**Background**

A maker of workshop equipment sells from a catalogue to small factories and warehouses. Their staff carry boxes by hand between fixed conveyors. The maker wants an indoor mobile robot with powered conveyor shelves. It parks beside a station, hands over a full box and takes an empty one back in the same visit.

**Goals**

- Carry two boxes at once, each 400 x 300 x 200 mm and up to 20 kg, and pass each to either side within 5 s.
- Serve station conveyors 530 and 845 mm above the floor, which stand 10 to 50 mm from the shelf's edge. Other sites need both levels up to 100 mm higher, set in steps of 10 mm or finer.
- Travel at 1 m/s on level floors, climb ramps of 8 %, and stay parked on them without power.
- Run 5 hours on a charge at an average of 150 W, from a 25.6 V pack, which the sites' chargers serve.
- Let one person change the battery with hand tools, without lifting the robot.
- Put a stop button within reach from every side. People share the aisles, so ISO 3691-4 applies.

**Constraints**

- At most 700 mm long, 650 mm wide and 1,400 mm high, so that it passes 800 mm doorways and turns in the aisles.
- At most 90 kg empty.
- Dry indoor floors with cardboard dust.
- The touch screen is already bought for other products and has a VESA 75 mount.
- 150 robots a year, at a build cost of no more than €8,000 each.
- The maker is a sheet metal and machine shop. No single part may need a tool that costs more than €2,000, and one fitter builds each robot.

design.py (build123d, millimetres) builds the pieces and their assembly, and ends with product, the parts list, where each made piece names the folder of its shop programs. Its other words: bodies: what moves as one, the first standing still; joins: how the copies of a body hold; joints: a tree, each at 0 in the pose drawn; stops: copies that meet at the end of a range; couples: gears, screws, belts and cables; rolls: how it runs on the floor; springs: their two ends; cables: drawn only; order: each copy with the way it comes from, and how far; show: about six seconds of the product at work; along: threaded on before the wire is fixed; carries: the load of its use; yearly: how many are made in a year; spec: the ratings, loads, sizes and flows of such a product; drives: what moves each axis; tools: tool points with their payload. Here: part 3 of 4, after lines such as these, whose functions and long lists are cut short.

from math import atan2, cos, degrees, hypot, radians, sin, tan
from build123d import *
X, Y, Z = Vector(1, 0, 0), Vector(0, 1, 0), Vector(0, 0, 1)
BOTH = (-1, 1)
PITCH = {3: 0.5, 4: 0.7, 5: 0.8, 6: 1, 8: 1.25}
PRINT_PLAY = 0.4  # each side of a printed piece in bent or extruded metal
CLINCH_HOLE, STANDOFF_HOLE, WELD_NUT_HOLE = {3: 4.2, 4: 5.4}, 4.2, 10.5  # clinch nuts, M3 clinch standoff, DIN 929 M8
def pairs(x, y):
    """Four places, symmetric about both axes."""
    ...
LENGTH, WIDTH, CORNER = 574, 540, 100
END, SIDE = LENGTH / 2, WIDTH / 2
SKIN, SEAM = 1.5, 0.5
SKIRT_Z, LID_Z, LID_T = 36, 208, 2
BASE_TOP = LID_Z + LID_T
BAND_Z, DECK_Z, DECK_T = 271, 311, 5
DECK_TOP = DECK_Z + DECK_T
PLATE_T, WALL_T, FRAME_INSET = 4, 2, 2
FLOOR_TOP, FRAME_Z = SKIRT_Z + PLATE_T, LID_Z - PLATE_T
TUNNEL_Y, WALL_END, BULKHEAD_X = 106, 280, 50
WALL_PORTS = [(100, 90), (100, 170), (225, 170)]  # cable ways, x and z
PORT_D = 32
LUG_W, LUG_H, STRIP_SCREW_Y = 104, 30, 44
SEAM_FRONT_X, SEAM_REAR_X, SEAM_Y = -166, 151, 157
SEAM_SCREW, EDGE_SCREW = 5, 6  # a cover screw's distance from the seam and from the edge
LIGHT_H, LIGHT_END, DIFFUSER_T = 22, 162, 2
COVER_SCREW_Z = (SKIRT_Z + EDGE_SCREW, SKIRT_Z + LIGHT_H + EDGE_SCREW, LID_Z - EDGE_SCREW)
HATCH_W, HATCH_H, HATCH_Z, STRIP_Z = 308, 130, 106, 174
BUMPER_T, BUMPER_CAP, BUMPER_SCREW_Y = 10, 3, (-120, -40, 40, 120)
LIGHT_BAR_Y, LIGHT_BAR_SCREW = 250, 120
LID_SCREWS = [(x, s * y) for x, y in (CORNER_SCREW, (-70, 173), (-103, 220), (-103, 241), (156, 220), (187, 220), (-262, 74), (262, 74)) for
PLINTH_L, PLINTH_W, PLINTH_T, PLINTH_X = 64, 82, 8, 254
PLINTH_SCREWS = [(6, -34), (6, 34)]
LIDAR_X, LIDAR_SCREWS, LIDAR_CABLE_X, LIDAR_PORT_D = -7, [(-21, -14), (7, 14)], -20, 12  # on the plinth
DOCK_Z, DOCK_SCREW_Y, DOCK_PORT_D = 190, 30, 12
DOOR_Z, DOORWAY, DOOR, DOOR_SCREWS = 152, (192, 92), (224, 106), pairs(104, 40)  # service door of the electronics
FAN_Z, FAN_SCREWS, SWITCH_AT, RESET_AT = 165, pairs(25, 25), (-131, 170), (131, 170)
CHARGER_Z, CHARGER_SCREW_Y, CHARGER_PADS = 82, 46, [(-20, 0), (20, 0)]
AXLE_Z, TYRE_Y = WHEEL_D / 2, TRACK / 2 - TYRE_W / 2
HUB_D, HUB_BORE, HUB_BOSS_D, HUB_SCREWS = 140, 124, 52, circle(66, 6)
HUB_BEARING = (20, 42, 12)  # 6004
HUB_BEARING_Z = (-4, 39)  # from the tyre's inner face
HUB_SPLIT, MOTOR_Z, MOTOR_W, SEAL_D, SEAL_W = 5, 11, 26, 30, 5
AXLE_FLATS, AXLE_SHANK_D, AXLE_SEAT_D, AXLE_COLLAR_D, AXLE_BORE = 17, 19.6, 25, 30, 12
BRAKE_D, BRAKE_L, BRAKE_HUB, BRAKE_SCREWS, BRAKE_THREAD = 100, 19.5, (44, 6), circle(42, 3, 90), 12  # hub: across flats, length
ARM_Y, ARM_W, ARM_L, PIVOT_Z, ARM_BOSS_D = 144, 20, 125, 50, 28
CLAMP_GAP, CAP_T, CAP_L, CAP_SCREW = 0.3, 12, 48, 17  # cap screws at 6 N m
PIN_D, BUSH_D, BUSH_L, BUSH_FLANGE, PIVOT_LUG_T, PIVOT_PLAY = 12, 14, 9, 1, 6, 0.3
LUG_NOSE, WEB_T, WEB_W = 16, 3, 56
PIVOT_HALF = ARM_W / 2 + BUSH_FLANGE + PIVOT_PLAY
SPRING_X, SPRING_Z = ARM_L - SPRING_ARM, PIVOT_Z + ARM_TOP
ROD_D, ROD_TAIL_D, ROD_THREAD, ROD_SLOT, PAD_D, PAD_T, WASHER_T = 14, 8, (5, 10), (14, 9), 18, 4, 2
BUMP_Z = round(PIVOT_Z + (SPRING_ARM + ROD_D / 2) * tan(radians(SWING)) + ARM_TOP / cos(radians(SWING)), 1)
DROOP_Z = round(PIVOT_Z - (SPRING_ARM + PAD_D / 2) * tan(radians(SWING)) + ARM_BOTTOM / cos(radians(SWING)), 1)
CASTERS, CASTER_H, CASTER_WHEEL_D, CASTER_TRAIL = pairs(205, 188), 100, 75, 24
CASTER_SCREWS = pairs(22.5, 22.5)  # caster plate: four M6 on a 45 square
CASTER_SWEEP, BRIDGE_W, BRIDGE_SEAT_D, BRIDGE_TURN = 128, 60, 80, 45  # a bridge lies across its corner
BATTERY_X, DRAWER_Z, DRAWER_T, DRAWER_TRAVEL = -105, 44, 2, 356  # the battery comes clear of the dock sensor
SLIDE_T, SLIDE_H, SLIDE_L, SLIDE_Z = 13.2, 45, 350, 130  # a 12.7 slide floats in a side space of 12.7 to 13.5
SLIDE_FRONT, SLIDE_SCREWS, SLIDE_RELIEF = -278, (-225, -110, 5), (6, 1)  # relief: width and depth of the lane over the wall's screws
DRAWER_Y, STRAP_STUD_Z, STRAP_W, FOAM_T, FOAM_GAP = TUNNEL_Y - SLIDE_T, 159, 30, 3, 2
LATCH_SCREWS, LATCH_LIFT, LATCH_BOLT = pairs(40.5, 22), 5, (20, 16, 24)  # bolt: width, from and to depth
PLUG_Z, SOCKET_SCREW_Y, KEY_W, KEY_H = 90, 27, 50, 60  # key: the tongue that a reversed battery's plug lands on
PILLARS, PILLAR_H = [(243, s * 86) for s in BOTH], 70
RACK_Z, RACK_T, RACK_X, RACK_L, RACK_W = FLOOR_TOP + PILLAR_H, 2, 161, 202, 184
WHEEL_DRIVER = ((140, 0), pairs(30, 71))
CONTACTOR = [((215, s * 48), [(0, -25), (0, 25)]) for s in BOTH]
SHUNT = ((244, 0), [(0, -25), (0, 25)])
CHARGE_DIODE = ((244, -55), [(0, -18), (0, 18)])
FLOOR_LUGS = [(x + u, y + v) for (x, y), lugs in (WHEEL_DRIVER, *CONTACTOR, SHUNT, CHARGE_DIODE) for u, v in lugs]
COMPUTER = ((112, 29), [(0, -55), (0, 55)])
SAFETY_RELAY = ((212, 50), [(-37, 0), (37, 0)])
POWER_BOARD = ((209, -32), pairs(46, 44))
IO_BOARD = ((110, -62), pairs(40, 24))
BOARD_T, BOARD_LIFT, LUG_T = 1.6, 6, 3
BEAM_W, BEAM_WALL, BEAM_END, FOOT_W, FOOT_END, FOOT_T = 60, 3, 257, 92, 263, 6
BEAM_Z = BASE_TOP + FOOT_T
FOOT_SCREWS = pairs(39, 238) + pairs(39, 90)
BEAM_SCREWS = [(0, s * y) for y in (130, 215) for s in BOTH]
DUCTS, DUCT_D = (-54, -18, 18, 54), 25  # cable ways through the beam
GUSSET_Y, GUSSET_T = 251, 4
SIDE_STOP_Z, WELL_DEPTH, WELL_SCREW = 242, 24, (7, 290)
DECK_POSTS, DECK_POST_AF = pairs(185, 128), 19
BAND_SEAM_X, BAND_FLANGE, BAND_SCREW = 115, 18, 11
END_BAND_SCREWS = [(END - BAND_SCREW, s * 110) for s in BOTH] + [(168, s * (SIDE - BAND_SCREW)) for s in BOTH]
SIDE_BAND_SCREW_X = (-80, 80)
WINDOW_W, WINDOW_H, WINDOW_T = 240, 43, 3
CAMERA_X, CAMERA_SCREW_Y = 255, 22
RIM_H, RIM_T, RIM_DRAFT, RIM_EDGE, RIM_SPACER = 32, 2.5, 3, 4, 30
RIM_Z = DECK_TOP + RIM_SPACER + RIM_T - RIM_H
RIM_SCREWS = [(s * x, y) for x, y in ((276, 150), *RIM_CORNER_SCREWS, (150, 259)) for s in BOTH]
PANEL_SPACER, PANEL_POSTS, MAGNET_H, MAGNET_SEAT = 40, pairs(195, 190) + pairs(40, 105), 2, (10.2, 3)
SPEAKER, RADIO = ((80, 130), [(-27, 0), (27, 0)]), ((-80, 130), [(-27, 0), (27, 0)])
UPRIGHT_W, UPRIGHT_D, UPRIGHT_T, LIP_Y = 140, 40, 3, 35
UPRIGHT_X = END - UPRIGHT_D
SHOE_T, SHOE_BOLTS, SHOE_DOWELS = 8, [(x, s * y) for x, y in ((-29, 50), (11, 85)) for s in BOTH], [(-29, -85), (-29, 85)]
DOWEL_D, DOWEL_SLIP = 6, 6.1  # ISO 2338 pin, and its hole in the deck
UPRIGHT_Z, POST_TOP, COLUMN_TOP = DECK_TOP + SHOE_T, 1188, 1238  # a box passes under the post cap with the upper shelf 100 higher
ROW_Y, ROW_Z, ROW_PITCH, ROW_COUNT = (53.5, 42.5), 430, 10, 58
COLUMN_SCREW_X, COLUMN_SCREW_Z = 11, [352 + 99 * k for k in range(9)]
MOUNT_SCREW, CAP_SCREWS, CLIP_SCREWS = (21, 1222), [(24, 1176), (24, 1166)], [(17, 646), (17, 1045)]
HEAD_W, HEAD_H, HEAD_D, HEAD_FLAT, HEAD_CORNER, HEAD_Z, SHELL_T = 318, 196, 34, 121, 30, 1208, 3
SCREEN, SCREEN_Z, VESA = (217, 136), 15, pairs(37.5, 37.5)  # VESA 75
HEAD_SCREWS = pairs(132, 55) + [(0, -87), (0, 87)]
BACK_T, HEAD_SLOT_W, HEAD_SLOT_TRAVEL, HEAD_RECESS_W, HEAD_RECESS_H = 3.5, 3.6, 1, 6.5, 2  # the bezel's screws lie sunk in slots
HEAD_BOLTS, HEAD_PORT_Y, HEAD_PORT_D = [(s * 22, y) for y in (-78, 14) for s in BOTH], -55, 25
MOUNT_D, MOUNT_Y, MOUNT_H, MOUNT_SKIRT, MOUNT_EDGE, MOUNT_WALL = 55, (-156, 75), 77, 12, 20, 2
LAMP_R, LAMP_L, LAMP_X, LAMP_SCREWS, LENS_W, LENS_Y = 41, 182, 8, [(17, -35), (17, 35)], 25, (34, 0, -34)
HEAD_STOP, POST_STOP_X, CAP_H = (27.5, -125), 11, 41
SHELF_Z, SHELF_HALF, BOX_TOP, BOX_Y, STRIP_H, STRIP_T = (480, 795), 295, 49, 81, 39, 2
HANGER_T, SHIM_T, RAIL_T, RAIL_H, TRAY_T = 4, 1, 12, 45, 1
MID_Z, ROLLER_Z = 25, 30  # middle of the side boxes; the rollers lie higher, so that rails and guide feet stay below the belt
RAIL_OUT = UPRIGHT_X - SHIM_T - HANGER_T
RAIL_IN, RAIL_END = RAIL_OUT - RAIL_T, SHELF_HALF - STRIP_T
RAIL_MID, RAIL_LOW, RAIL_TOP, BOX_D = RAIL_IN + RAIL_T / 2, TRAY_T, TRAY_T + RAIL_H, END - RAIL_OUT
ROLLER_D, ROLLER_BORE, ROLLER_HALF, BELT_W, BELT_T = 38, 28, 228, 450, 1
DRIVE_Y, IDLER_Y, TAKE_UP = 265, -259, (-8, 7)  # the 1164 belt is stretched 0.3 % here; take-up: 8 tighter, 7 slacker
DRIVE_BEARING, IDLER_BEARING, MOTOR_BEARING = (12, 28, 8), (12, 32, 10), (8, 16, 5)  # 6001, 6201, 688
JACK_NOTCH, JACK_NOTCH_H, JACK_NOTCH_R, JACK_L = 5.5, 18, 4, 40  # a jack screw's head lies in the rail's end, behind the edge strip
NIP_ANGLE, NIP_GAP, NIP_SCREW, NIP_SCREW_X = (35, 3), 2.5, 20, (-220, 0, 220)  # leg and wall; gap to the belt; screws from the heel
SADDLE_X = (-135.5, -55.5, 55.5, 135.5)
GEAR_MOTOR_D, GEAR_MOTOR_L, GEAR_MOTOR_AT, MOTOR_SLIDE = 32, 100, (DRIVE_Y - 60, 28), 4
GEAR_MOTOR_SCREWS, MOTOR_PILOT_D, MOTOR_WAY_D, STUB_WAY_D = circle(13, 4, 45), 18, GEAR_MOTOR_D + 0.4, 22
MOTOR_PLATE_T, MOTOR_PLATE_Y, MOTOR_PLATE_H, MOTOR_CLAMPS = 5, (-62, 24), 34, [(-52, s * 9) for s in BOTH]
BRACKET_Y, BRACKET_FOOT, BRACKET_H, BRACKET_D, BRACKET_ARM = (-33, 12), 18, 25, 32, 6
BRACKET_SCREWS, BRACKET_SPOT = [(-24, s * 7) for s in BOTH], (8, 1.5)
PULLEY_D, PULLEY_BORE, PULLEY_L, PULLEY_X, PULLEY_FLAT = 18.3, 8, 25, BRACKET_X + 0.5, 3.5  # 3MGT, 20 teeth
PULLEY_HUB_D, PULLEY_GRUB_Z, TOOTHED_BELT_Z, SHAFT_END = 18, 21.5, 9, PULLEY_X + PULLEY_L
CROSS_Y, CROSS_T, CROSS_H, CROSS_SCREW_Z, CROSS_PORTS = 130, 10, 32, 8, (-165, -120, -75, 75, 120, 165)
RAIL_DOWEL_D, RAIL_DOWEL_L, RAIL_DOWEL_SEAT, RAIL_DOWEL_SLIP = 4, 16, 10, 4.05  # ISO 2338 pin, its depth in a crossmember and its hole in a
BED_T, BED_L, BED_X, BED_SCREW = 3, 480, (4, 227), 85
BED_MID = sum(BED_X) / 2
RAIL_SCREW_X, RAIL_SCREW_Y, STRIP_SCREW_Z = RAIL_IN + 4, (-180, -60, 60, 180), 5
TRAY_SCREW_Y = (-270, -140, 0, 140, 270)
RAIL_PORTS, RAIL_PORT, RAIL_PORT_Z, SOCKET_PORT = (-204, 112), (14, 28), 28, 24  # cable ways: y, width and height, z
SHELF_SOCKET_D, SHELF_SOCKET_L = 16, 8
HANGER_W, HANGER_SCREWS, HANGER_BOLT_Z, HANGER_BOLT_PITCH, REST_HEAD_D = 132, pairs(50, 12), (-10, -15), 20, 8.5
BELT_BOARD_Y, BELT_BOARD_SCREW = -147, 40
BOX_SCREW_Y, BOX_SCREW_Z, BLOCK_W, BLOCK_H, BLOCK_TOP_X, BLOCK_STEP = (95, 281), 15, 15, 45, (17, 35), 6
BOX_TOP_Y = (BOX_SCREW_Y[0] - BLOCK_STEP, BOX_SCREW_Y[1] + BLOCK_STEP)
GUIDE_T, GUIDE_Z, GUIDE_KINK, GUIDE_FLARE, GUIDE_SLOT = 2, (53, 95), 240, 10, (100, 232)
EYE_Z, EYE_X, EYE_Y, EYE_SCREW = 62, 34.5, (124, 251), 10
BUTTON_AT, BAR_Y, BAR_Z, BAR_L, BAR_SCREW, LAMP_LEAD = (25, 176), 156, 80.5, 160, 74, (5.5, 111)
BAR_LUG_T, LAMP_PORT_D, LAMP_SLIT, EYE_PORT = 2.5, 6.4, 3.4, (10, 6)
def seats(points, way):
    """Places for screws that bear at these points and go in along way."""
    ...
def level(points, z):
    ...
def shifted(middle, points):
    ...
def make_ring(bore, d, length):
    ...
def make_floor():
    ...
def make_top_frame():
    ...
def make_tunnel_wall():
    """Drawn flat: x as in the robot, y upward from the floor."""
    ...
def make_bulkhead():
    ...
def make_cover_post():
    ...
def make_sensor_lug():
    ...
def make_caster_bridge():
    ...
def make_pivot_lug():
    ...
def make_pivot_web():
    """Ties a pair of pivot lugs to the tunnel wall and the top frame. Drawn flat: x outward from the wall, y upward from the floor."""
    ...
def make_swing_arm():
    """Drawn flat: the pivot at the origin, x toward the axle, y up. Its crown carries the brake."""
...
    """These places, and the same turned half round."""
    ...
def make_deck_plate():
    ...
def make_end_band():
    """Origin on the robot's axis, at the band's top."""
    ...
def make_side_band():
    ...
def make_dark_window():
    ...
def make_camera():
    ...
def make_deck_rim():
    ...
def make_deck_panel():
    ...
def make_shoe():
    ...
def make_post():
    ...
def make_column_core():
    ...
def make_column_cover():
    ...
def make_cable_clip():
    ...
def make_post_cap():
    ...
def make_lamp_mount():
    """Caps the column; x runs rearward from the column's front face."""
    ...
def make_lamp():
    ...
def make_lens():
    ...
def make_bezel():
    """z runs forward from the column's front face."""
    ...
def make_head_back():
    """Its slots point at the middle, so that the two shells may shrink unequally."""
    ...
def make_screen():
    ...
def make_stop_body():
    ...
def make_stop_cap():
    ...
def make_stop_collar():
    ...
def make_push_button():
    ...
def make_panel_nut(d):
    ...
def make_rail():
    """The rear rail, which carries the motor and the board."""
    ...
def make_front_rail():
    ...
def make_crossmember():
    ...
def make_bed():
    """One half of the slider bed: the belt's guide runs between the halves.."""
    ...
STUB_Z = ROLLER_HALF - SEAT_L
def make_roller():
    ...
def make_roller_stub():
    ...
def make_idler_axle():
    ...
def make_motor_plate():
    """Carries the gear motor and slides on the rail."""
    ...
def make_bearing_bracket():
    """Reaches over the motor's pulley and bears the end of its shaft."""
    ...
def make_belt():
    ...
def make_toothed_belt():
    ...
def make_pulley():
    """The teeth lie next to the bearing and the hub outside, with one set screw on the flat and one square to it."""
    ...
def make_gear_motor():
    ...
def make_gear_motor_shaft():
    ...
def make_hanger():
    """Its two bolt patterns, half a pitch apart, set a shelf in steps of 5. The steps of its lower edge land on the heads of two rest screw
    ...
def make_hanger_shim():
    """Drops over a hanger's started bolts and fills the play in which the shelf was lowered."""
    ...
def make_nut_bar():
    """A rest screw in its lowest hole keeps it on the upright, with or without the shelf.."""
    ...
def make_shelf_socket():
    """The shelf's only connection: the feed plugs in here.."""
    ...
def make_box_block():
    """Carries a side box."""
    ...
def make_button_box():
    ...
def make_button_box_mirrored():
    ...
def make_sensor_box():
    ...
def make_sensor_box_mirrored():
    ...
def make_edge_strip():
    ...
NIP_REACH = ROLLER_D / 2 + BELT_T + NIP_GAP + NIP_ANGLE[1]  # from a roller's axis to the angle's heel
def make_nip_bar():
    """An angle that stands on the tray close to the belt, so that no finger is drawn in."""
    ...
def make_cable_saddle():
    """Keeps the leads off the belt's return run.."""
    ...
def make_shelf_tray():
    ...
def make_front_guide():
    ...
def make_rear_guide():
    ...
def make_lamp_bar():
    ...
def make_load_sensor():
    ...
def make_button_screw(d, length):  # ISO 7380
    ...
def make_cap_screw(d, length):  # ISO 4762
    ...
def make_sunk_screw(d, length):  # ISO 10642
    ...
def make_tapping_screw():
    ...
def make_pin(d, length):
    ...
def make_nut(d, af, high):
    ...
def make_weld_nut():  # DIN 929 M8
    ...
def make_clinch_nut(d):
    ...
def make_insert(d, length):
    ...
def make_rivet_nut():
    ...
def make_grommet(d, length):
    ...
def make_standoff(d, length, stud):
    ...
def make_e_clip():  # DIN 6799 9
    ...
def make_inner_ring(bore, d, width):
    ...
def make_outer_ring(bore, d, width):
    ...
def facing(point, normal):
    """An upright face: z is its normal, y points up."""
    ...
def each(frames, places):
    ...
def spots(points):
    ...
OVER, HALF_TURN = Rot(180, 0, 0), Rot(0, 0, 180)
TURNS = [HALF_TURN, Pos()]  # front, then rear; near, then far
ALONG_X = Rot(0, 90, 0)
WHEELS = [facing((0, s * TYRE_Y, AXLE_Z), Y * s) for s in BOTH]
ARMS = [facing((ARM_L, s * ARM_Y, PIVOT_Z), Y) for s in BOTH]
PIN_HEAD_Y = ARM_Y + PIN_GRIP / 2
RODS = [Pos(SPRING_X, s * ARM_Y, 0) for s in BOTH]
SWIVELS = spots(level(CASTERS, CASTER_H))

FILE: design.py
HATCH = facing((-END, 0, HATCH_Z), -X)
REAR = facing((END, 0, 0), X)
SERVICE_DOOR = REAR * Pos(0, DOOR_Z, 0)
SLIDES = [Pos(SLIDE_FRONT, -TUNNEL_Y, SLIDE_Z), Pos(SLIDE_FRONT, TUNNEL_Y, SLIDE_Z) * OVER]
PLINTHS = each(TURNS, [Pos(PLINTH_X, 0, BASE_TOP)])
WELLS = [facing((0, s * BEAM_END, BEAM_Z), Y * s) for s in BOTH]
UPRIGHTS = COLUMN, POST = each(TURNS, [Pos(UPRIGHT_X, 0, 0)])
HEAD = facing((-END, 0, HEAD_Z), -X)
MOUNT, POST_CAP = Pos(-END, 0, COLUMN_TOP), POST * Pos(0, 0, POST_TOP)
LAMP = MOUNT * Pos(LAMP_X, 0, MOUNT_H)
TOP_STOPS = [MOUNT * Pos(*HEAD_STOP, MOUNT_H), POST_CAP * Pos(POST_STOP_X, 0, CAP_H)]
SIDE_STOPS = each(WELLS, [Pos(0, SIDE_STOP_Z - BEAM_Z, SHELL_T - WELL_DEPTH)])
STOPS = SIDE_STOPS + each(TOP_STOPS, [Pos(0, 0, 1)])
RACK_TOP = RACK_Z + RACK_T
BOARD_POSTS = level(shifted(*POWER_BOARD) + shifted(*IO_BOARD), RACK_TOP)
SHELVES = [Pos(0, 0, z) for z in SHELF_Z]
EDGES = FRONT_EDGE, REAR_EDGE = each(TURNS, [Pos(RAIL_OUT, 0, 0)])
DRIVE, IDLER = [Pos(0, y, ROLLER_Z) for y in (DRIVE_Y, IDLER_Y)]
ENDS = each(TURNS, [ALONG_X])  # z runs outward along a roller
GEAR_MOTOR, MOTOR_PLATE = Pos(0, *GEAR_MOTOR_AT) * ALONG_X, facing((RAIL_OUT, *GEAR_MOTOR_AT), X)
BRACKET = MOTOR_PLATE * Pos(0, 0, MOTOR_PLATE_T)
PULLEYS = each([DRIVE * ALONG_X, GEAR_MOTOR], [Pos(0, 0, PULLEY_X)])
BOX_BLOCKS = [Pos(0, s * y, MID_Z) * (Pos() if s * k > 0 else OVER) for s in BOTH for y, k in zip(BOX_SCREW_Y, BOTH)]
LAMP_BARS = [FRONT_EDGE * facing((0, s * BAR_Y, BAR_Z), X) for s in BOTH]
SHELF_BUTTONS = [FRONT_EDGE * Pos(BUTTON_AT[0], s * BUTTON_AT[1], BOX_TOP) for s in BOTH]
EYES = [REAR_EDGE * Pos(EYE_X, s * y, BOX_TOP) for s in BOTH for y in EYE_Y]
BUTTONS = each(SHELVES, SHELF_BUTTONS) + [REAR * Pos(*RESET_AT, 0)]
BED_TOP = ROLLER_Z + ROLLER_D / 2
BEDS = [Pos(s * BED_MID, 0, BED_TOP - BED_T) for s in BOTH]
FOOT_SCREW = (BLOCK_TOP_X[0], BOX_TOP_Y[1])
BOX_TOP_SCREWS = [(x, y) for y in BOX_TOP_Y for x in BLOCK_TOP_X if (x, y) != FOOT_SCREW]
NIP_BARS = [Pos(0, IDLER_Y - NIP_REACH, TRAY_T), Pos(0, DRIVE_Y + NIP_REACH, TRAY_T) * HALF_TURN]
SHELF_SOCKET = facing((RAIL_OUT + HANGER_T, 0, MID_Z), X)
# The upper bolt of each pair that holds a shelf, on an upright's face
BOLT_ROWS = [shelf * p for shelf, y, z in zip(SHELVES, ROW_Y, HANGER_BOLT_Z) for p in each(UPRIGHTS, [facing((0, s * y, z), X) for s in BOTH])]


def shelved(places):
    return each(SHELVES, places)


AT = {
    "Floor": [Pos(0, 0, SKIRT_Z)],
    "Tunnel wall": [facing((0, s * (TUNNEL_Y + WALL_T / 2), FLOOR_TOP), -Y) for s in BOTH],
    "Bulkhead": [facing((BULKHEAD_X, 0, FLOOR_TOP), X)],
    "Caster bridge": [Pos(x, y, FLOOR_TOP) * Rot(0, 0, -BRIDGE_TURN if x * y > 0 else BRIDGE_TURN) for x, y in CASTERS],
    "Pivot lug": each(ARMS, [Pos(0, 0, s * (PIVOT_HALF + PIVOT_LUG_T / 2)) for s in BOTH]),
    "Pivot web": [facing((ARM_L + LUG_NOSE + WEB_T / 2, s * (TUNNEL_Y + WALL_T), FLOOR_TOP), X * s) for s in BOTH],
    "Top frame": [Pos(0, 0, FRAME_Z)],
    "Weld nut": seats(level(DECK_POSTS, FRAME_Z), Z),
    "Cover post": [facing((x, s * (SIDE - SKIN), SKIRT_Z), Y * s) for x in (SEAM_FRONT_X, SEAM_REAR_X) for s in BOTH]
    + [facing((s * (END - SKIN), k * SEAM_Y, SKIRT_Z), X * s) for s in BOTH for k in BOTH],
    "Sensor lug": [facing((SKIN - END, 0, LID_Z), -X)],
    "Swing arm": ARMS,
    "Pivot bush": each(ARMS, each([Pos(), OVER], [Pos(0, 0, ARM_W / 2)])),
    "Pivot pin": [facing((ARM_L, s * PIN_HEAD_Y, PIVOT_Z), Y * s) for s in BOTH],
    "Pivot clip": [facing((ARM_L, s * (PIN_HEAD_Y - PIN_GRIP - 1.125), PIVOT_Z), Y * s) * Rot(0, 0, -90) for s in BOTH],
    "Axle cap": [Pos(0, s * ARM_Y, AXLE_Z - AXLE_FLATS / 2 - CAP_T) for s in BOTH],
    "Axle cap screw": seats([(k * CAP_SCREW, s * ARM_Y, AXLE_Z - AXLE_FLATS / 2 - CAP_T) for s in BOTH for k in BOTH], Z),
    "Guide rod": each(RODS, [Pos(0, 0, FRAME_Z)]),
    "Guide rod screw": each(RODS, [Pos(0, 0, LID_Z)]),
    "Spring": each(RODS, [Pos(0, 0, SPRING_Z)]),
    "Bump ring": each(RODS, [Pos(0, 0, BUMP_Z)]),
    "Droop pad": each(RODS, [Pos(0, 0, DROOP_Z - PAD_T)]),
    "Droop washer": each(RODS, [Pos(0, 0, DROOP_Z - PAD_T - WASHER_T)]),
    "Droop screw": each(RODS, [Pos(0, 0, DROOP_Z - PAD_T - WASHER_T) * OVER]),
    "Wheel axle": WHEELS,
    "Axle plug": each(WHEELS, [Pos(0, 0, AXLE_START)]),
    "Stator": each(WHEELS, [Pos(0, 0, MOTOR_Z)]),
    "Encoder head": each(WHEELS, [Pos(0, 0, MOTOR_Z + 1)]),
    "Hub shell": WHEELS,
    "Rotor": each(WHEELS, [Pos(0, 0, MOTOR_Z)]),
    "Hub cover": WHEELS,
    "Encoder ring": each(WHEELS, [Pos(0, 0, INNER_Z)]),
    "Axle seal": each(WHEELS, [Pos(0, 0, COVER_END + 0.5)]),
    "Hub bearing inner": each(WHEELS, [Pos(0, 0, z) for z in HUB_BEARING_Z]),
    "Hub bearing outer": each(WHEELS, [Pos(0, 0, z) for z in HUB_BEARING_Z]),
    "Hub screw": each(WHEELS, seats(level(HUB_SCREWS, 1), Z)),
    "Tyre": WHEELS,
    "Brake body": WHEELS,
    "Brake disc": WHEELS,
    "Brake screw": each(WHEELS, seats(level(BRAKE_SCREWS, FLAT_END - ARM_W), Z)),
    "Caster plate": SWIVELS,
    "Caster fork": SWIVELS,
    "Caster wheel": each(SWIVELS, [facing((CASTER_TRAIL, 0, CASTER_AXLE_Z), Y)]),
    "Caster screw": each(SWIVELS, seats(level(CASTER_SCREWS, -3), Z)),
    "Caster nut": each(SWIVELS, spots(level(CASTER_SCREWS, PLATE_T))),
    "Battery tray": [Pos(BATTERY_X, 0, DRAWER_Z)],
    "Battery": [Pos(BATTERY_X, 0, DRAWER_Z + DRAWER_T)],
    "Battery strap": [Pos(BATTERY_X, 0, STRAP_Z)],
    "Strap foam": [Pos(BATTERY_X, 0, STRAP_Z)],
    "Strap stud": [facing((BATTERY_X, s * (DRAWER_Y - DRAWER_T), STRAP_STUD_Z), Y * s) for s in BOTH],
    "Strap nut": [facing((BATTERY_X, s * (DRAWER_Y + DRAWER_T), STRAP_STUD_Z), Y * s) for s in BOTH],
    "Slide outer": SLIDES,
    "Slide middle": SLIDES,
    "Slide inner": SLIDES,
    "Slide wall screw": each(SLIDES, seats([(x - SLIDE_FRONT, -WALL_T, 0) for x in SLIDE_SCREWS], Y)),
    "Slide tray screw": each(SLIDES, seats([(x - SLIDE_FRONT, SLIDE_T + DRAWER_T, 0) for x in SLIDE_SCREWS], -Y)),
    "Hatch": [HATCH],
    "Latch frame": [HATCH],
    "Latch case": [HATCH],
    "Latch bolt": [HATCH],
    "Latch screw": each([HATCH], seats(level(LATCH_SCREWS, -SKIN - 3), Z)),
    "Battery socket": [facing((BULKHEAD_X, 0, PLUG_Z), X)],
    "Socket screw": seats([(BULKHEAD_X + WALL_T, s * SOCKET_SCREW_Y, PLUG_Z) for s in BOTH], -X),
    "Wheel driver": [Pos(*WHEEL_DRIVER[0], FLOOR_TOP)],
    "Contactor": [Pos(*middle, FLOOR_TOP) for middle, _ in CONTACTOR],
    "Shunt regulator": [Pos(*SHUNT[0], FLOOR_TOP)],
    "Charge diode": [Pos(*CHARGE_DIODE[0], FLOOR_TOP)],
    "Floor unit screw": spots(level(FLOOR_LUGS, FLOOR_TOP + LUG_T)),
    "Rack pillar": spots(level(PILLARS, FLOOR_TOP)),
    "Rack": [Pos(RACK_X, 0, RACK_Z)],
    "Rack screw": spots(level(PILLARS, RACK_TOP)),
    "Rack nut": seats(level(shifted(*COMPUTER) + shifted(*SAFETY_RELAY), RACK_Z), Z),
    "Computer": [Pos(*COMPUTER[0], RACK_TOP)],
    "Safety relay": [Pos(*SAFETY_RELAY[0], RACK_TOP)],
    "Rack unit screw": spots(level(shifted(*COMPUTER) + shifted(*SAFETY_RELAY), RACK_TOP + LUG_T)),
    "Power board": [Pos(*POWER_BOARD[0], RACK_TOP + BOARD_LIFT)],
    "IO board": [Pos(*IO_BOARD[0], RACK_TOP + BOARD_LIFT)],
    "Board standoff": each(spots(BOARD_POSTS), [Pos(0, 0, -RACK_T)]),
    "Board screw": each(spots(BOARD_POSTS), [Pos(0, 0, BOARD_LIFT + BOARD_T)]),
    "Light bar": [Pos(0, s * LIGHT_BAR_Y, FLOOR_TOP) for s in BOTH],
    "Light bar screw": spots(level(pairs(LIGHT_BAR_SCREW, LIGHT_BAR_Y), FLOOR_TOP + LUG_T)),
    "Diffuser": [facing(((SEAM_FRONT_X + LIGHT_END) / 2, s * (SIDE - SKIN), BUMPER_Z), Y * s) for s in BOTH],
    "Corner cover": [Pos(CORNER - END, s * (SIDE - CORNER), (SKIRT_Z + LID_Z) / 2) * turn for s, turn in zip(BOTH, (Pos(), OVER))],
    "Side cover": [facing(((SEAM_FRONT_X + SEAM_REAR_X) / 2, s * SIDE, (SKIRT_Z + LIGHT_H + LID_Z) / 2), Y * s) for s in BOTH],
    "Front strip": [facing((-END, 0, LID_Z), -X)],
    "Rear cover": [Pos()],
    "Service door": [SERVICE_DOOR],
    "Door nut": each([SERVICE_DOOR], seats(level(DOOR_SCREWS, -SKIN), Z)),
    "Door screw": each([SERVICE_DOOR], spots(level(DOOR_SCREWS, SKIN))),
    "Cover screw": [p for s in BOTH for p in seats([(SEAM_FRONT_X - SEAM_SCREW, s * SIDE, z) for z in COVER_SCREW_Z[::2]]
                    + [(x, s * SIDE, z) for x in (SEAM_FRONT_X + SEAM_SCREW, SEAM_REAR_X - SEAM_SCREW, SEAM_REAR_X + SEAM_SCREW) for z in COVER_SCREW_Z[1:]], -Y * s)]
    + seats([(-END, s * (SEAM_Y + SEAM_SCREW), z) for z in COVER_SCREW_Z[::2] for s in BOTH]
            + [(-END, s * y, COVER_SCREW_Z[2]) for y in (SEAM_Y - SEAM_SCREW, STRIP_SCREW_Y) for s in BOTH], X)
    + each([REAR], spots(level(REAR_SCREWS, 0))),
    "Bumper": [Pos(0, 0, BUMPER_Z)],
    "Bumper cap": [Pos(LIGHT_END, s * (SIDE + BUMPER_T / 2), BUMPER_Z) for s in BOTH],
    "Bumper screw": seats([(END - SKIN, y, BUMPER_Z) for y in BUMPER_SCREW_Y], X),
    "Fan": [REAR * Pos(0, FAN_Z, 0)],
    "Charger block": [REAR * Pos(0, CHARGER_Z, 0)],
    "Charger pad": each([REAR * Pos(0, CHARGER_Z, 0)], spots(CHARGER_PADS)),
    "Rear unit screw": each([REAR], spots(level(shifted((0, FAN_Z), FAN_SCREWS), SKIN) + [(s * CHARGER_SCREW_Y, CHARGER_Z, 0) for s in BOTH])),

    "Main switch": [REAR * Pos(*SWITCH_AT, 0)],
    "Dock sensor": [facing((-END, 0, DOCK_Z), -X)],
    "Dock sensor screw": seats([(-END - 4, s * DOCK_SCREW_Y, DOCK_Z) for s in BOTH], X),
    "Lid": [Pos(0, 0, LID_Z)],
    "Lid screw": spots(level(LID_SCREWS, BASE_TOP)),
    "Lidar plinth": PLINTHS,
    "Lidar base": each(PLINTHS, [Pos(LIDAR_X, 0, PLINTH_T)]),
    "Lidar head": each(PLINTHS, [Pos(LIDAR_X, 0, PLINTH_T + 14)]),
    "Lidar screw": each(PLINTHS, seats(level(LIDAR_SCREWS, 0), Z)),
    "Plinth screw": each(PLINTHS, spots(level(PLINTH_SCREWS, PLINTH_T))),
    "Beam foot": [Pos(0, 0, BASE_TOP)],
    "Cross beam": [Pos(0, 0, BEAM_Z)],
    "Gusset": each(TURNS, [facing((BEAM_W / 2, s * GUSSET_Y, BEAM_Z), -Y) for s in BOTH]),
    "Beam foot screw": spots(level(FOOT_SCREWS, BEAM_Z)),
    "Button well": WELLS,
    "Well screw": [p for k in BOTH for p in seats([(k * BEAM_W / 2, s * (BEAM_END - WELL_SCREW[0]), WELL_SCREW[1]) for s in BOTH], -X * k)],
    "Deck post": spots(level(DECK_POSTS, BASE_TOP)),
    "Deck plate": [Pos(0, 0, DECK_Z)],
    "Deck screw": spots(level(DECK_POSTS, DECK_TOP)),
    "Beam screw": spots(level(BEAM_SCREWS, DECK_TOP)),
    "Rivet nut": spots(level(BEAM_SCREWS, DECK_Z)),
    "Wall grommet": [facing((x, s * (TUNNEL_Y + WALL_T), z), Y * s) for s in BOTH for x, z in WALL_PORTS],
    "Lidar grommet": seats([(s * (PLINTH_X + LIDAR_CABLE_X), 0, LID_Z) for s in BOTH], Z),
    "Lid grommet": seats([(0, y, LID_Z) for y in DUCTS], Z),
    "Deck grommet": spots([(0, y, DECK_TOP) for y in DUCTS]),
    "Head grommet": seats([(SKIN + UPRIGHT_T - END, 0, HEAD_Z + HEAD_PORT_Y)], -X),
    "End band": each(TURNS, [Pos(0, 0, DECK_Z)]),
    "Side band": each(TURNS, [Pos(0, SIDE, DECK_Z)]),
    "Band screw": seats(level(opposite(END_BAND_SCREWS + [(x, SIDE - BAND_SCREW) for x in SIDE_BAND_SCREW_X]), DECK_Z - SKIN), Z),
    "Dark window": [facing((s * END, 0, BAND_Z + WINDOW_H / 2), X * s) for s in BOTH],
    "Camera": each(TURNS, [Pos(CAMERA_X, 0, DECK_Z)]),
    "Camera screw": spots(level(pairs(CAMERA_X, CAMERA_SCREW_Y), DECK_TOP)),
    "Speaker": [Pos(*SPEAKER[0], DECK_TOP)],
    "Radio": [Pos(*RADIO[0], DECK_TOP)],
    "Deck unit screw": spots(level(shifted(*SPEAKER) + shifted(*RADIO), DECK_TOP + LUG_T)),
    "Rim standoff": spots(level(opposite(RIM_SCREWS), DECK_TOP)),
    "Deck rim": each(TURNS, [Pos(0, 0, RIM_Z)]),
    "Rim screw": spots(level(opposite(RIM_SCREWS), RIM_Z + RIM_H)),
    "Panel standoff": spots(level(PANEL_POSTS, DECK_TOP)),
    "Deck panel": [Pos(0, 0, DECK_TOP + PANEL_SPACER + MAGNET_H - MAGNET_SEAT[1])],
    "Panel magnet": spots(level(PANEL_POSTS, DECK_TOP + PANEL_SPACER)),
    "Shoe": each(UPRIGHTS, [Pos(0, 0, DECK_TOP)]),
    "Shoe dowel": each(UPRIGHTS, spots(level(SHOE_DOWELS, DECK_TOP - 4))),
    "Shoe bolt": each(UPRIGHTS, spots(level(SHOE_BOLTS, UPRIGHT_Z))),
    "Shoe nut": each(UPRIGHTS, seats(level(SHOE_BOLTS, DECK_Z), Z)),
    "Column core": [COLUMN * Pos(0, 0, UPRIGHT_Z)],
    "Column cover": [COLUMN * Pos(0, 0, UPRIGHT_Z)],
    "Column screw": [COLUMN * p for s in BOTH for p in seats([(COLUMN_SCREW_X, s * UPRIGHT_W / 2, z) for z in COLUMN_SCREW_Z], -Y * s)],
    "Post": [POST * Pos(0, 0, UPRIGHT_Z)],
    "Cable clip": each([POST], [facing((x, UPRIGHT_T - UPRIGHT_W / 2, z), -Y) for x, z in CLIP_SCREWS]),
    "Clip screw": each([POST], seats([(x, -UPRIGHT_W / 2, z) for x, z in CLIP_SCREWS], Y)),
    "Post cap": [POST_CAP],
    "Lamp mount": [MOUNT],
    "Cap insert": [frame * p for frame, screws, y in ((COLUMN, [MOUNT_SCREW], UPRIGHT_W / 2 - SKIN), (POST, CAP_SCREWS, UPRIGHT_W / 2))
                   for s in BOTH for p in seats([(x, s * (y - UPRIGHT_T - PRINT_PLAY), z) for x, z in screws], -Y * s)],
    "Cap screw": [frame * p for frame, screws in ((COLUMN, [MOUNT_SCREW]), (POST, CAP_SCREWS)) for s in BOTH for p in seats([(x, s * UPRIGHT_W / 2, z) for x, z in screws], -Y * s)],
    "Lamp": [LAMP],
    "Green lens": [LAMP * Pos(0, LENS_Y[0], 0)],
    "Amber lens": [LAMP * Pos(0, LENS_Y[1], 0)],
    "Red lens": [LAMP * Pos(0, LENS_Y[2], 0)],
    "Lamp screw": each([LAMP], seats(level(LAMP_SCREWS, -SHELL_T), Z)),
    "Bezel": [HEAD],
    "Head back": [HEAD],
    "Screen": [HEAD * Pos(0, 0, SCREEN_Z)],
    "Screen screw": each([HEAD], seats(level(VESA, 0), Z)),
    "Bezel insert": each([HEAD], seats(level(HEAD_SCREWS, BACK_T), Z)),
    "Bezel screw": each([HEAD], seats(level(HEAD_SCREWS, HEAD_RECESS_H), Z)),
    "Head insert": each([HEAD], seats(level(HEAD_BOLTS, 0), Z)),
    "Head screw": each([HEAD], seats(level(HEAD_BOLTS, -SKIN - UPRIGHT_T), Z)),
    "Stop body": STOPS,
    "Stop cap": STOPS,
    "Stop collar": TOP_STOPS,
    "Stop nut": each(SIDE_STOPS + TOP_STOPS, [Pos(0, 0, -SHELL_T)]),
    "Push button": BUTTONS,
    "Button nut": each(BUTTONS, [Pos(0, 0, -SKIN)]),
    "Rail": shelved([Pos(RAIL_IN, 0, 0)]),
    "Front rail": shelved([Pos(-RAIL_IN, 0, 0)]),
    "Crossmember": shelved([Pos(0, s * CROSS_Y, ROLLER_Z) for s in BOTH]),
    "Rail dowel": shelved([facing((k * (RAIL_IN - RAIL_DOWEL_SEAT), s * CROSS_Y, ROLLER_Z), X * k) for s in BOTH for k in BOTH]),
    "Crossmember screw": shelved(each(EDGES, seats([(0, y, ROLLER_Z + z) for y, z in pairs(CROSS_Y, CROSS_SCREW_Z)], -X))),
    "Bed": shelved(BEDS),
    "Cable saddle": shelved([Pos(x, RAIL_PORTS[0], BED_TOP - BED_T) for x in SADDLE_X]),
    "Bed screw": shelved(each(BEDS, spots(level(pairs(BED_SCREW, CROSS_Y), BED_T)))),
    "Roller": shelved(each([DRIVE, IDLER], [ALONG_X])),
    "Roller stub": shelved(each(each([DRIVE], ENDS), [Pos(0, 0, STUB_Z)])),
    "Drive bearing inner": shelved(each(each([DRIVE], ENDS), [Pos(0, 0, RAIL_IN)])),
    "Drive bearing outer": shelved(each(each([DRIVE], ENDS), [Pos(0, 0, RAIL_IN)])),
    "Idler axle": shelved([IDLER * ALONG_X]),
    "Idler bearing inner": shelved(each(each([IDLER], ENDS), [Pos(0, 0, STUB_Z)])),
    "Idler bearing outer": shelved(each(each([IDLER], ENDS), [Pos(0, 0, STUB_Z)])),
    "Jack screw": shelved(seats([(s * RAIL_MID, JACK_NOTCH - RAIL_END, ROLLER_Z) for s in BOTH], Y)),
    "Belt": shelved([Pos(0, (DRIVE_Y + IDLER_Y) / 2, ROLLER_Z)]),
    "Gear motor": shelved([GEAR_MOTOR * Pos(0, 0, RAIL_OUT)]),
    "Gear motor shaft": shelved([GEAR_MOTOR * Pos(0, 0, RAIL_OUT)]),
    "Gear motor screw": shelved(each([MOTOR_PLATE], spots(level(GEAR_MOTOR_SCREWS, MOTOR_PLATE_T)))),
    "Motor plate": shelved([MOTOR_PLATE]),
    "Motor clamp screw": shelved(each([MOTOR_PLATE], spots(level(MOTOR_CLAMPS, MOTOR_PLATE_T)))),
    "Bearing bracket": shelved([BRACKET]),
    "Bracket screw": shelved(each([BRACKET], spots(level(BRACKET_SCREWS, BRACKET_D - BRACKET_SPOT[1])))),
    "Motor bearing inner": shelved([BRACKET * Pos(0, 0, BRACKET_D - MOTOR_BEARING[2])]),
    "Motor bearing outer": shelved([BRACKET * Pos(0, 0, BRACKET_D - MOTOR_BEARING[2])]),
    "Pulley": shelved(PULLEYS),
    "Pulley set screw": shelved(each(PULLEYS, seats([(0, PULLEY_FLAT + 5, PULLEY_GRUB_Z)], -Y) + seats([(PULLEY_BORE / 2 + 5, 0, PULLEY_GRUB_Z)], -X))),
    "Toothed belt": shelved([Pos(PULLEY_X + TOOTHED_BELT_Z, (DRIVE_Y + GEAR_MOTOR_AT[0]) / 2, (ROLLER_Z + GEAR_MOTOR_AT[1]) / 2) * Rot(degrees(atan2(ROLLER_Z - GEAR_MOTOR_AT[1], DRIVE_Y - GEAR_MOTOR_AT[0])), 0, 0)]),
    "Belt board": shelved([facing((RAIL_OUT + BOARD_LIFT, BELT_BOARD_Y, MID_Z), X)]),
    "Belt board standoff": shelved(seats([(RAIL_OUT, BELT_BOARD_Y + s * BELT_BOARD_SCREW, MID_Z) for s in BOTH], -X)),
    "Belt board screw": shelved(seats([(RAIL_OUT + BOARD_LIFT + BOARD_T, BELT_BOARD_Y + s * BELT_BOARD_SCREW, MID_Z) for s in BOTH], -X)),
    "Hanger": shelved(each(EDGES, [facing((0, 0, 0), X)])),
    "Shelf socket": shelved([SHELF_SOCKET]),
    "Socket nut": shelved([SHELF_SOCKET * Pos(0, 0, -HANGER_T)]),
    "Hanger screw": shelved(each(EDGES, seats([(HANGER_T, y, MID_Z + z) for y, z in HANGER_SCREWS], -X))),
    "Hanger bolt": each(BOLT_ROWS, seats([(0, -k * HANGER_BOLT_PITCH, -SHIM_T - HANGER_T) for k in (0, 1)], Z)),
    "Hanger shim": [shelf * p for shelf, z in zip(SHELVES, HANGER_BOLT_Z) for p in each(UPRIGHTS, [facing((-SHIM_T, s * sum(ROW_Y) / 2, z), X) for s in BOTH])],
    "Rest screw": each(BOLT_ROWS, seats([(0, -2 * HANGER_BOLT_PITCH, 0)], Z)),
    "Nut bar": each(BOLT_ROWS, [Pos(0, -HANGER_BOLT_PITCH, UPRIGHT_T)]),
    "Box block": shelved(each(EDGES, BOX_BLOCKS)),
    "Near button box": shelved([FRONT_EDGE]),
    "Far button box": shelved([FRONT_EDGE]),
    "Near sensor box": shelved([REAR_EDGE]),
    "Far sensor box": shelved([REAR_EDGE]),
    "Box top screw": shelved(each(EDGES, spots([(x, s * y, BOX_TOP) for s in BOTH for x, y in BOX_TOP_SCREWS]))),
    "Lamp grommet": shelved([FRONT_EDGE * Pos(LAMP_LEAD[0], s * LAMP_LEAD[1], BOX_TOP) for s in BOTH]),
    "Box screw": shelved(each(EDGES, seats([(BOX_D, s * y, MID_Z + k * BOX_SCREW_Z) for s in BOTH for y in BOX_SCREW_Y for k in BOTH], -X))),
    "Load sensor": shelved(EYES),
    "Load sensor screw": shelved(each(EYES, seats([(0, s * EYE_SCREW, -SKIN) for s in BOTH], Z))),
    "Front guide": shelved([FRONT_EDGE]),
    "Rear guide": shelved([REAR_EDGE]),
    "Guide screw": shelved(spots([(s * RAIL_SCREW_X, y, RAIL_TOP + GUIDE_T) for s in BOTH for y in RAIL_SCREW_Y])),
    "Guide foot screw": shelved(each(EDGES, spots([(FOOT_SCREW[0], s * FOOT_SCREW[1], BOX_TOP + GUIDE_T) for s in BOTH]))),
    "Lamp bar": shelved(LAMP_BARS),
    "Lamp bar stud": shelved(each(LAMP_BARS, spots([(s * BAR_SCREW, 0, -GUIDE_T) for s in BOTH]))),
    "Lamp bar nut": shelved(each(LAMP_BARS, spots([(s * BAR_SCREW, 0, BAR_LUG_T) for s in BOTH]))),
    "Nip bar": shelved(NIP_BARS),
    "Nip bar nut": shelved(each(NIP_BARS, spots([(x, NIP_SCREW, NIP_ANGLE[1]) for x in NIP_SCREW_X]))),
    "Nip bar screw": shelved(each(NIP_BARS, seats([(x, NIP_SCREW, -TRAY_T) for x in NIP_SCREW_X], Z))),
    "Edge strip": shelved([facing((0, s * (RAIL_END + STRIP_T / 2), 0), -Y) for s in BOTH]),
    "Edge strip screw": shelved([p for s in BOTH for p in seats([(k * RAIL_MID, s * SHELF_HALF, STRIP_SCREW_Z) for k in BOTH], -Y * s)]),
    "Shelf tray": SHELVES,
    "Shelf tray screw": shelved(seats([(s * RAIL_MID, y, 0) for s in BOTH for y in TRAY_SCREW_Y], Z)),
}


def placed(name, piece):
    return [place * piece for place in AT[name]]


if __name__ == "__main__":
    assembly = Compound(children=[
        *placed("Floor", make_floor()),  # Floor
        *placed("Tunnel wall", make_tunnel_wall()),  # Tunnel wall
        *placed("Bulkhead", make_bulkhead()),  # Bulkhead
        *placed("Caster bridge", make_caster_bridge()),  # Caster bridge
        *placed("Pivot lug", make_pivot_lug()),  # Pivot lug
        *placed("Pivot web", make_pivot_web()),  # Pivot web
        *placed("Top frame", make_top_frame()),  # Top frame
        *placed("Weld nut", make_weld_nut()),  # Weld nut
        *placed("Cover post", make_cover_post()),  # Cover post
        *placed("Sensor lug", make_sensor_lug()),  # Sensor lug
        *placed("Swing arm", make_swing_arm()),  # Swing arm
        *placed("Pivot bush", make_pivot_bush()),  # Pivot bush
        *placed("Pivot pin", make_pivot_pin()),  # Pivot pin
        *placed("Pivot clip", make_e_clip()),  # Pivot clip
        *placed("Axle cap", make_axle_cap()),  # Axle cap
        *placed("Axle cap screw", make_cap_screw(6, 25)),  # Axle cap screw
        *placed("Guide rod", make_guide_rod()),  # Guide rod
        *placed("Guide rod screw", make_sunk_screw(5, 12)),  # Guide rod screw
        *placed("Spring", make_spring()),  # Spring
        *placed("Bump ring", make_bump_ring()),  # Bump ring
        *placed("Droop pad", make_droop_pad()),  # Droop pad
        *placed("Droop washer", make_droop_washer()),  # Droop washer
        *placed("Droop screw", make_cap_screw(5, 10)),  # Droop screw
        *placed("Wheel axle", make_wheel_axle()),  # Wheel axle
        *placed("Axle plug", make_axle_plug()),  # Axle plug
        *placed("Stator", make_stator()),  # Stator
        *placed("Encoder head", make_encoder_head()),  # Encoder head
        *placed("Hub shell", make_hub_shell()),  # Hub shell
        *placed("Rotor", make_rotor()),  # Rotor
        *placed("Hub cover", make_hub_cover()),  # Hub cover
        *placed("Encoder ring", make_ring(50, 62, 2.5)),  # Encoder ring
        *placed("Axle seal", make_ring(AXLE_D, SEAL_D, SEAL_W)),  # Axle seal
        *placed("Hub bearing inner", make_inner_ring(*HUB_BEARING)),  # Hub bearing inner
        *placed("Hub bearing outer", make_outer_ring(*HUB_BEARING)),  # Hub bearing outer
        *placed("Hub screw", make_button_screw(4, 10)),  # Hub screw
        *placed("Tyre", make_tyre()),  # Tyre
        *placed("Brake body", make_brake_body()),  # Brake body
        *placed("Brake disc", make_brake_disc()),  # Brake disc
        *placed("Brake screw", make_cap_screw(5, 30)),  # Brake screw
        *placed("Caster plate", make_caster_plate()),  # Caster plate
        *placed("Caster fork", make_caster_fork()),  # Caster fork
        *placed("Caster wheel", make_caster_wheel()),  # Caster wheel
        *placed("Caster screw", make_button_screw(6, 16)),  # Caster screw
        *placed("Caster nut", make_nut(6, 10, 7)),  # Caster nut
        *placed("Battery tray", make_battery_tray()),  # Battery tray
        *placed("Battery", make_battery()),  # Battery
        *placed("Battery strap", make_battery_strap()),  # Battery strap
        *placed("Strap foam", make_strap_foam()),  # Strap foam
        *placed("Strap stud", make_pin(4, 10)),  # Strap stud
        *placed("Strap nut", make_nut(4, 7, 5)),  # Strap nut
        *placed("Slide outer", make_slide_outer()),  # Slide outer
        *placed("Slide middle", make_slide_middle()),  # Slide middle
        *placed("Slide inner", make_slide_inner()),  # Slide inner
        *placed("Slide wall screw", make_button_screw(4, 5)),  # Slide wall screw
        *placed("Slide tray screw", make_button_screw(4, 6)),  # Slide tray screw
        *placed("Hatch", make_hatch()),  # Hatch
        *placed("Latch frame", make_latch_frame()),  # Latch frame
        *placed("Latch case", make_latch_case()),  # Latch case
        *placed("Latch bolt", make_latch_bolt()),  # Latch bolt
        *placed("Latch screw", make_button_screw(3, 8)),  # Latch screw
        *placed("Battery socket", make_battery_socket()),  # Battery socket
        *placed("Socket screw", make_button_screw(3, 8)),  # Socket screw
        *placed("Wheel driver", make_wheel_driver()),  # Wheel driver
        *placed("Contactor", make_contactor()),  # Contactor
        *placed("Shunt regulator", make_unit((20, 38, 18), SHUNT[1], 4)),  # Shunt regulator
        *placed("Charge diode", make_unit((20, 24, 16), CHARGE_DIODE[1], 4)),  # Charge diode
        *placed("Floor unit screw", make_button_screw(4, 8)),  # Floor unit screw
        *placed("Rack pillar", make_standoff(4, PILLAR_H, 5)),  # Rack pillar
        *placed("Rack", make_rack()),  # Rack
        *placed("Rack screw", make_button_screw(4, 8)),  # Rack screw
        *placed("Rack nut", make_clinch_nut(4)),  # Rack nut
        *placed("Computer", make_computer()),  # Computer
        *placed("Safety relay", make_unit((62, 60, 23), SAFETY_RELAY[1], 4)),  # Safety relay
        *placed("Rack unit screw", make_button_screw(4, 8)),  # Rack unit screw
        *placed("Power board", make_power_board()),  # Power board
        *placed("IO board", make_io_board()),  # IO board
        *placed("Board standoff", make_ring(3, STANDOFF_HOLE, RACK_T + BOARD_LIFT)),  # Board standoff
        *placed("Board screw", make_button_screw(3, 6)),  # Board screw
        *placed("Light bar", make_light_bar()),  # Light bar
        *placed("Light bar screw", make_button_screw(3, 8)),  # Light bar screw
        *placed("Diffuser", make_diffuser()),  # Diffuser
        *placed("Corner cover", make_corner_cover()),  # Corner cover
        *placed("Side cover", make_side_cover()),  # Side cover
        *placed("Front strip", make_front_strip()),  # Front strip
        *placed("Rear cover", make_rear_cover()),  # Rear cover
        *placed("Service door", make_service_door()),  # Service door
        *placed("Door nut", make_clinch_nut(3)),  # Door nut
        *placed("Door screw", make_button_screw(3, 6)),  # Door screw
        *placed("Cover screw", make_button_screw(3, 6)),  # Cover screw
        *placed("Bumper", make_bumper()),  # Bumper
        *placed("Bumper cap", make_bumper_cap()),  # Bumper cap
        *placed("Bumper screw", make_button_screw(3, 6)),  # Bumper screw
        *placed("Fan", make_fan()),  # Fan
        *placed("Charger block", make_charger_block()),  # Charger block
        *placed("Charger pad", make_charger_pad()),  # Charger pad
        *placed("Rear unit screw", make_button_screw(3, 8)),  # Rear unit screw
        *placed("Main switch", make_main_switch()),  # Main switch
        *placed("Dock sensor", make_dock_sensor()),  # Dock sensor
        *placed("Dock sensor screw", make_button_screw(3, 10)),  # Dock sensor screw
        *placed("Lid", make_lid()),  # Lid
        *placed("Lid screw", make_button_screw(3, 6)),  # Lid screw
        *placed("Lidar plinth", make_lidar_plinth()),  # Lidar plinth
        *placed("Lidar base", make_lidar_base()),  # Lidar base
        *placed("Lidar head", make_lidar_head()),  # Lidar head
        *placed("Lidar screw", make_sunk_screw(3, 16)),  # Lidar screw
        *placed("Plinth screw", make_button_screw(4, 16)),  # Plinth screw
        *placed("Beam foot", make_beam_foot()),  # Beam foot
        *placed("Cross beam", make_cross_beam()),  # Cross beam
        *placed("Gusset", make_gusset()),  # Gusset
        *placed("Beam foot screw", make_button_screw(4, 12)),  # Beam foot screw
        *placed("Button well", make_button_well()),  # Button well
        *placed("Well screw", make_tapping_screw()),  # Well screw
        *placed("Deck post", make_deck_post()),  # Deck post
        *placed("Deck plate", make_deck_plate()),  # Deck plate
        *placed("Deck screw", make_cap_screw(8, 20)),  # Deck screw
        *placed("Beam screw", make_button_screw(5, 16)),  # Beam screw
        *placed("Rivet nut", make_rivet_nut()),  # Rivet nut
        *placed("Wall grommet", make_grommet(PORT_D, 4)),  # Wall grommet
        *placed("Lidar grommet", make_grommet(LIDAR_PORT_D, LID_T)),  # Lidar grommet
        *placed("Lid grommet", make_grommet(DUCT_D, 12)),  # Lid grommet
        *placed("Deck grommet", make_grommet(DUCT_D, 12)),  # Deck grommet
        *placed("Head grommet", make_grommet(HEAD_PORT_D, 8)),  # Head grommet
        *placed("End band", make_end_band()),  # End band
        *placed("Side band", make_side_band()),  # Side band
        *placed("Band screw", make_button_screw(4, 6)),  # Band screw
        *placed("Dark window", make_dark_window()),  # Dark window
        *placed("Camera", make_camera()),  # Camera
        *placed("Camera screw", make_sunk_screw(3, 10)),  # Camera screw
        *placed("Speaker", make_unit((44, 44, 18), SPEAKER[1], 3)),  # Speaker
        *placed("Radio", make_unit((44, 60, 14), RADIO[1], 3)),  # Radio
        *placed("Deck unit screw", make_button_screw(3, 8)),  # Deck unit screw
        *placed("Rim standoff", make_standoff(3, RIM_SPACER, 4.5)),  # Rim standoff
        *placed("Deck rim", make_deck_rim()),  # Deck rim
        *placed("Rim screw", make_button_screw(3, 8)),  # Rim screw
        *placed("Panel standoff", make_standoff(4, PANEL_SPACER, 6)),  # Panel standoff
        *placed("Deck panel", make_deck_panel()),  # Deck panel
        *placed("Panel magnet", make_pin(10, MAGNET_H)),  # Panel magnet
        *placed("Shoe", make_shoe()),  # Shoe
        *placed("Shoe dowel", make_pin(DOWEL_D, 12)),  # Shoe dowel
        *placed("Shoe bolt", make_cap_screw(8, 25)),  # Shoe bolt
        *placed("Shoe nut", make_nut(8, 13, 9.2)),  # Shoe nut
        *placed("Column core", make_column_core()),  # Column core
        *placed("Column cover", make_column_cover()),  # Column cover
        *placed("Column screw", make_button_screw(3, 5)),  # Column screw
        *placed("Post", make_post()),  # Post
        *placed("Cable clip", make_cable_clip()),  # Cable clip
        *placed("Clip screw", make_button_screw(3, 10)),  # Clip screw
        *placed("Post cap", make_post_cap()),  # Post cap
        *placed("Lamp mount", make_lamp_mount()),  # Lamp mount
        *placed("Cap insert", make_insert(3, 6)),  # Cap insert
        *placed("Cap screw", make_button_screw(3, 10)),  # Cap screw
        *placed("Lamp", make_lamp()),  # Lamp
        *placed("Green lens", make_lens()),  # Green lens
        *placed("Amber lens", make_lens()),  # Amber lens
        *placed("Red lens", make_lens()),  # Red lens
        *placed("Lamp screw", make_button_screw(4, 12)),  # Lamp screw
        *placed("Bezel", make_bezel()),  # Bezel
        *placed("Head back", make_head_back()),  # Head back
        *placed("Screen", make_screen()),  # Screen
        *placed("Screen screw", make_sunk_screw(4, 20)),  # Screen screw
        *placed("Bezel insert", make_insert(3, 6)),  # Bezel insert
        *placed("Bezel screw", make_button_screw(3, 8)),  # Bezel screw
        *placed("Head insert", make_insert(4, 6)),  # Head insert
        *placed("Head screw", make_cap_screw(4, 10)),  # Head screw
        *placed("Stop body", make_stop_body()),  # Stop body
        *placed("Stop cap", make_stop_cap()),  # Stop cap
        *placed("Stop collar", make_stop_collar()),  # Stop collar
        *placed("Stop nut", make_panel_nut(22)),  # Stop nut
        *placed("Push button", make_push_button()),  # Push button
        *placed("Button nut", make_panel_nut(19)),  # Button nut
        *placed("Rail", make_rail()),  # Rail
        *placed("Front rail", make_front_rail()),  # Front rail
        *placed("Crossmember", make_crossmember()),  # Crossmember
        *placed("Rail dowel", make_pin(RAIL_DOWEL_D, RAIL_DOWEL_L)),  # Rail dowel
        *placed("Crossmember screw", make_sunk_screw(4, 20)),  # Crossmember screw
        *placed("Bed", make_bed()),  # Bed
        *placed("Cable saddle", make_cable_saddle()),  # Cable saddle
        *placed("Bed screw", make_sunk_screw(3, 8)),  # Bed screw
        *placed("Roller", make_roller()),  # Roller
        *placed("Roller stub", make_roller_stub()),  # Roller stub
        *placed("Drive bearing inner", make_inner_ring(*DRIVE_BEARING)),  # Drive bearing inner
        *placed("Drive bearing outer", make_outer_ring(*DRIVE_BEARING)),  # Drive bearing outer
        *placed("Idler axle", make_idler_axle()),  # Idler axle
        *placed("Idler bearing inner", make_inner_ring(*IDLER_BEARING)),  # Idler bearing inner
        *placed("Idler bearing outer", make_outer_ring(*IDLER_BEARING)),  # Idler bearing outer
        *placed("Jack screw", make_cap_screw(5, JACK_L)),  # Jack screw
        *placed("Belt", make_belt()),  # Belt
        *placed("Gear motor", make_gear_motor()),  # Gear motor
        *placed("Gear motor shaft", make_gear_motor_shaft()),  # Gear motor shaft
        *placed("Gear motor screw", make_sunk_screw(3, 10)),  # Gear motor screw
        *placed("Motor plate", make_motor_plate()),  # Motor plate
        *placed("Motor clamp screw", make_cap_screw(5, 16)),  # Motor clamp screw
        *placed("Bearing bracket", make_bearing_bracket()),  # Bearing bracket
        *placed("Bracket screw", make_cap_screw(4, 35)),  # Bracket screw
        *placed("Motor bearing inner", make_inner_ring(*MOTOR_BEARING)),  # Motor bearing inner
        *placed("Motor bearing outer", make_outer_ring(*MOTOR_BEARING)),  # Motor bearing outer
        *placed("Pulley", make_pulley()),  # Pulley
        *placed("Pulley set screw", make_pin(4, -5)),  # Pulley set screw
        *placed("Toothed belt", make_toothed_belt()),  # Toothed belt
        *placed("Belt board", make_belt_board()),  # Belt board
        *placed("Belt board standoff", make_standoff(3, BOARD_LIFT, 6)),  # Belt board standoff
        *placed("Belt board screw", make_button_screw(3, 6)),  # Belt board screw
        *placed("Hanger", make_hanger()),  # Hanger
        *placed("Shelf socket", make_shelf_socket()),  # Shelf socket
        *placed("Socket nut", make_panel_nut(SHELF_SOCKET_D)),  # Socket nut
        *placed("Hanger screw", make_sunk_screw(5, 12)),  # Hanger screw
        *placed("Hanger bolt", make_cap_screw(5, 16)),  # Hanger bolt
        *placed("Hanger shim", make_hanger_shim()),  # Hanger shim
        *placed("Rest screw", make_cap_screw(5, 10)),  # Rest screw
        *placed("Nut bar", make_nut_bar()),  # Nut bar
        *placed("Box block", make_box_block()),  # Box block
        *placed("Near button box", make_button_box()),  # Near button box
        *placed("Far button box", make_button_box_mirrored()),  # Far button box
        *placed("Near sensor box", make_sensor_box_mirrored()),  # Near sensor box
        *placed("Far sensor box", make_sensor_box()),  # Far sensor box
        *placed("Box top screw", make_button_screw(3, 6)),  # Box top screw
        *placed("Lamp grommet", make_grommet(LAMP_PORT_D, SKIN + 1)),  # Lamp grommet
        *placed("Box screw", make_button_screw(5, 55)),  # Box screw
        *placed("Load sensor", make_load_sensor()),  # Load sensor
        *placed("Load sensor screw", make_button_screw(3, 8)),  # Load sensor screw
        *placed("Front guide", make_front_guide()),  # Front guide
        *placed("Rear guide", make_rear_guide()),  # Rear guide
        *placed("Guide screw", make_button_screw(3, 6)),  # Guide screw
        *placed("Guide foot screw", make_button_screw(3, 8)),  # Guide foot screw
        *placed("Lamp bar", make_lamp_bar()),  # Lamp bar
        *placed("Lamp bar stud", make_pin(3, 10)),  # Lamp bar stud
        *placed("Lamp bar nut", make_nut(3, 5.5, 4)),  # Lamp bar nut
        *placed("Edge strip", make_edge_strip()),  # Edge strip
        *placed("Nip bar", make_nip_bar()),  # Nip bar

        *placed("Nip bar nut", make_clinch_nut(4)),  # Nip bar nut
        *placed("Nip bar screw", make_button_screw(4, 8)),  # Nip bar screw
        *placed("Edge strip screw", make_button_screw(3, 6)),  # Edge strip screw
        *placed("Shelf tray", make_shelf_tray()),  # Shelf tray
        *placed("Shelf tray screw", make_button_screw(3, 6)),  # Shelf tray screw
    ])


# ---- The product
SHEET_ALU, BAR_ALU, STEEL = "aluminium 5052-H32", "aluminium 6061-T6", "mild steel S235"
SAGE, WHITE, BLACK, DARK = "#a2aba1 paint", "white paint", "#262626 paint", "#555555 paint"
ALU, ZINC, RUBBER = "aluminium", "zinc steel", "black rubber"


def made(folder, material, finish):
    return {"folder": folder, "material": material, "finish": finish}


def unit(name, finish, material, grams, threads=()):
    return {"bought": name, "finish": finish, "material": material, "grams": grams, "threads": list(threads)}


def patched(size, **more):
    """A standard screw, ordered with a dry nylon patch on its thread (DIN 267-28), which locks without preload and does no harm to plastics."""
    return {"bought": f"{size} with nylon locking patch", **more}


def thread(male, d, pitch, start, way, length):
    return {"male": male, "d": d, "pitch": pitch, "from": list(start), "to": list(Vector(start) + way * length)}


def female(d, points, way, length):
    return [thread(False, d, PITCH[d], p, way, length) for p in points]


def standoff(d, length, stud):
    return [thread(True, d, PITCH[d], (0, 0, 0), -Z, stud), *female(d, [(0, 0, length)], -Z, min(length - 0.5, 2.5 * d))]


PIECES = {
    "Floor": made("floor", STEEL, BLACK),
    "Tunnel wall": made("tunnel_wall", STEEL, BLACK),
    "Bulkhead": made("bulkhead", STEEL, BLACK),
    "Caster bridge": made("caster_bridge", STEEL, BLACK),
    "Pivot lug": made("pivot_lug", STEEL, BLACK),
    "Pivot web": made("pivot_web", STEEL, BLACK),
    "Top frame": made("top_frame", STEEL, BLACK),
    "Cover post": made("cover_post", STEEL, BLACK),
    "Sensor lug": made("sensor_lug", STEEL, BLACK),
    "Swing arm": made("swing_arm", BAR_ALU, ALU),
    "Pivot pin": made("pivot_pin", "steel C45", ZINC),
    "Axle cap": made("axle_cap", STEEL, ZINC),
    "Guide rod": made("guide_rod", "free-cutting steel 11SMnPb30", ZINC),
    "Spring": made("spring", "spring steel", "blackened steel"),
    "Bump ring": made("bump_ring", "rubber NBR", RUBBER),
    "Droop pad": made("droop_pad", "rubber NBR", RUBBER),
    "Droop washer": made("droop_washer", STEEL, ZINC),
    "Wheel axle": made("wheel_axle", "steel C45", "blackened steel"),
    "Hub shell": made("hub_shell", BAR_ALU, ALU),
    "Hub cover": made("hub_cover", BAR_ALU, ALU),
    "Battery tray": made("battery_tray", SHEET_ALU, SAGE),
    "Battery strap": made("battery_strap", SHEET_ALU, ALU),
    "Hatch": made("hatch", SHEET_ALU, SAGE),
    "Rack": made("rack", SHEET_ALU, ALU),
    "Power board": made("power_board", "FR4", "green plastic"),
    "IO board": made("io_board", "FR4", "green plastic"),
    "Belt board": made("belt_board", "FR4", "green plastic"),
    "Diffuser": made("diffuser", "acrylic", "#d8fbff plastic"),
    "Corner cover": made("corner_cover", SHEET_ALU, SAGE),
    "Side cover": made("side_cover", SHEET_ALU, SAGE),
    "Front strip": made("front_strip", SHEET_ALU, SAGE),
    "Rear cover": made("rear_cover", SHEET_ALU, SAGE),
    "Service door": made("service_door", SHEET_ALU, SAGE),
    "Lid": made("lid", SHEET_ALU, BLACK),
    "Lidar plinth": made("lidar_plinth", BAR_ALU, ALU),
    "Beam foot": made("beam_foot", BAR_ALU, DARK),
    "Cross beam": made("cross_beam", "aluminium 6063-T6", DARK),
    "Gusset": made("gusset", BAR_ALU, DARK),
    "Button well": made("button_well", "PA12", "#858585 paint"),
    "Deck post": made("deck_post", "free-cutting steel 11SMnPb30", "blackened steel"),
    "Deck plate": made("deck_plate", BAR_ALU, DARK),
    "End band": made("end_band", SHEET_ALU, SAGE),
    "Side band": made("side_band", SHEET_ALU, SAGE),
    "Dark window": made("dark_window", "acrylic", "#5c5c5c plastic"),
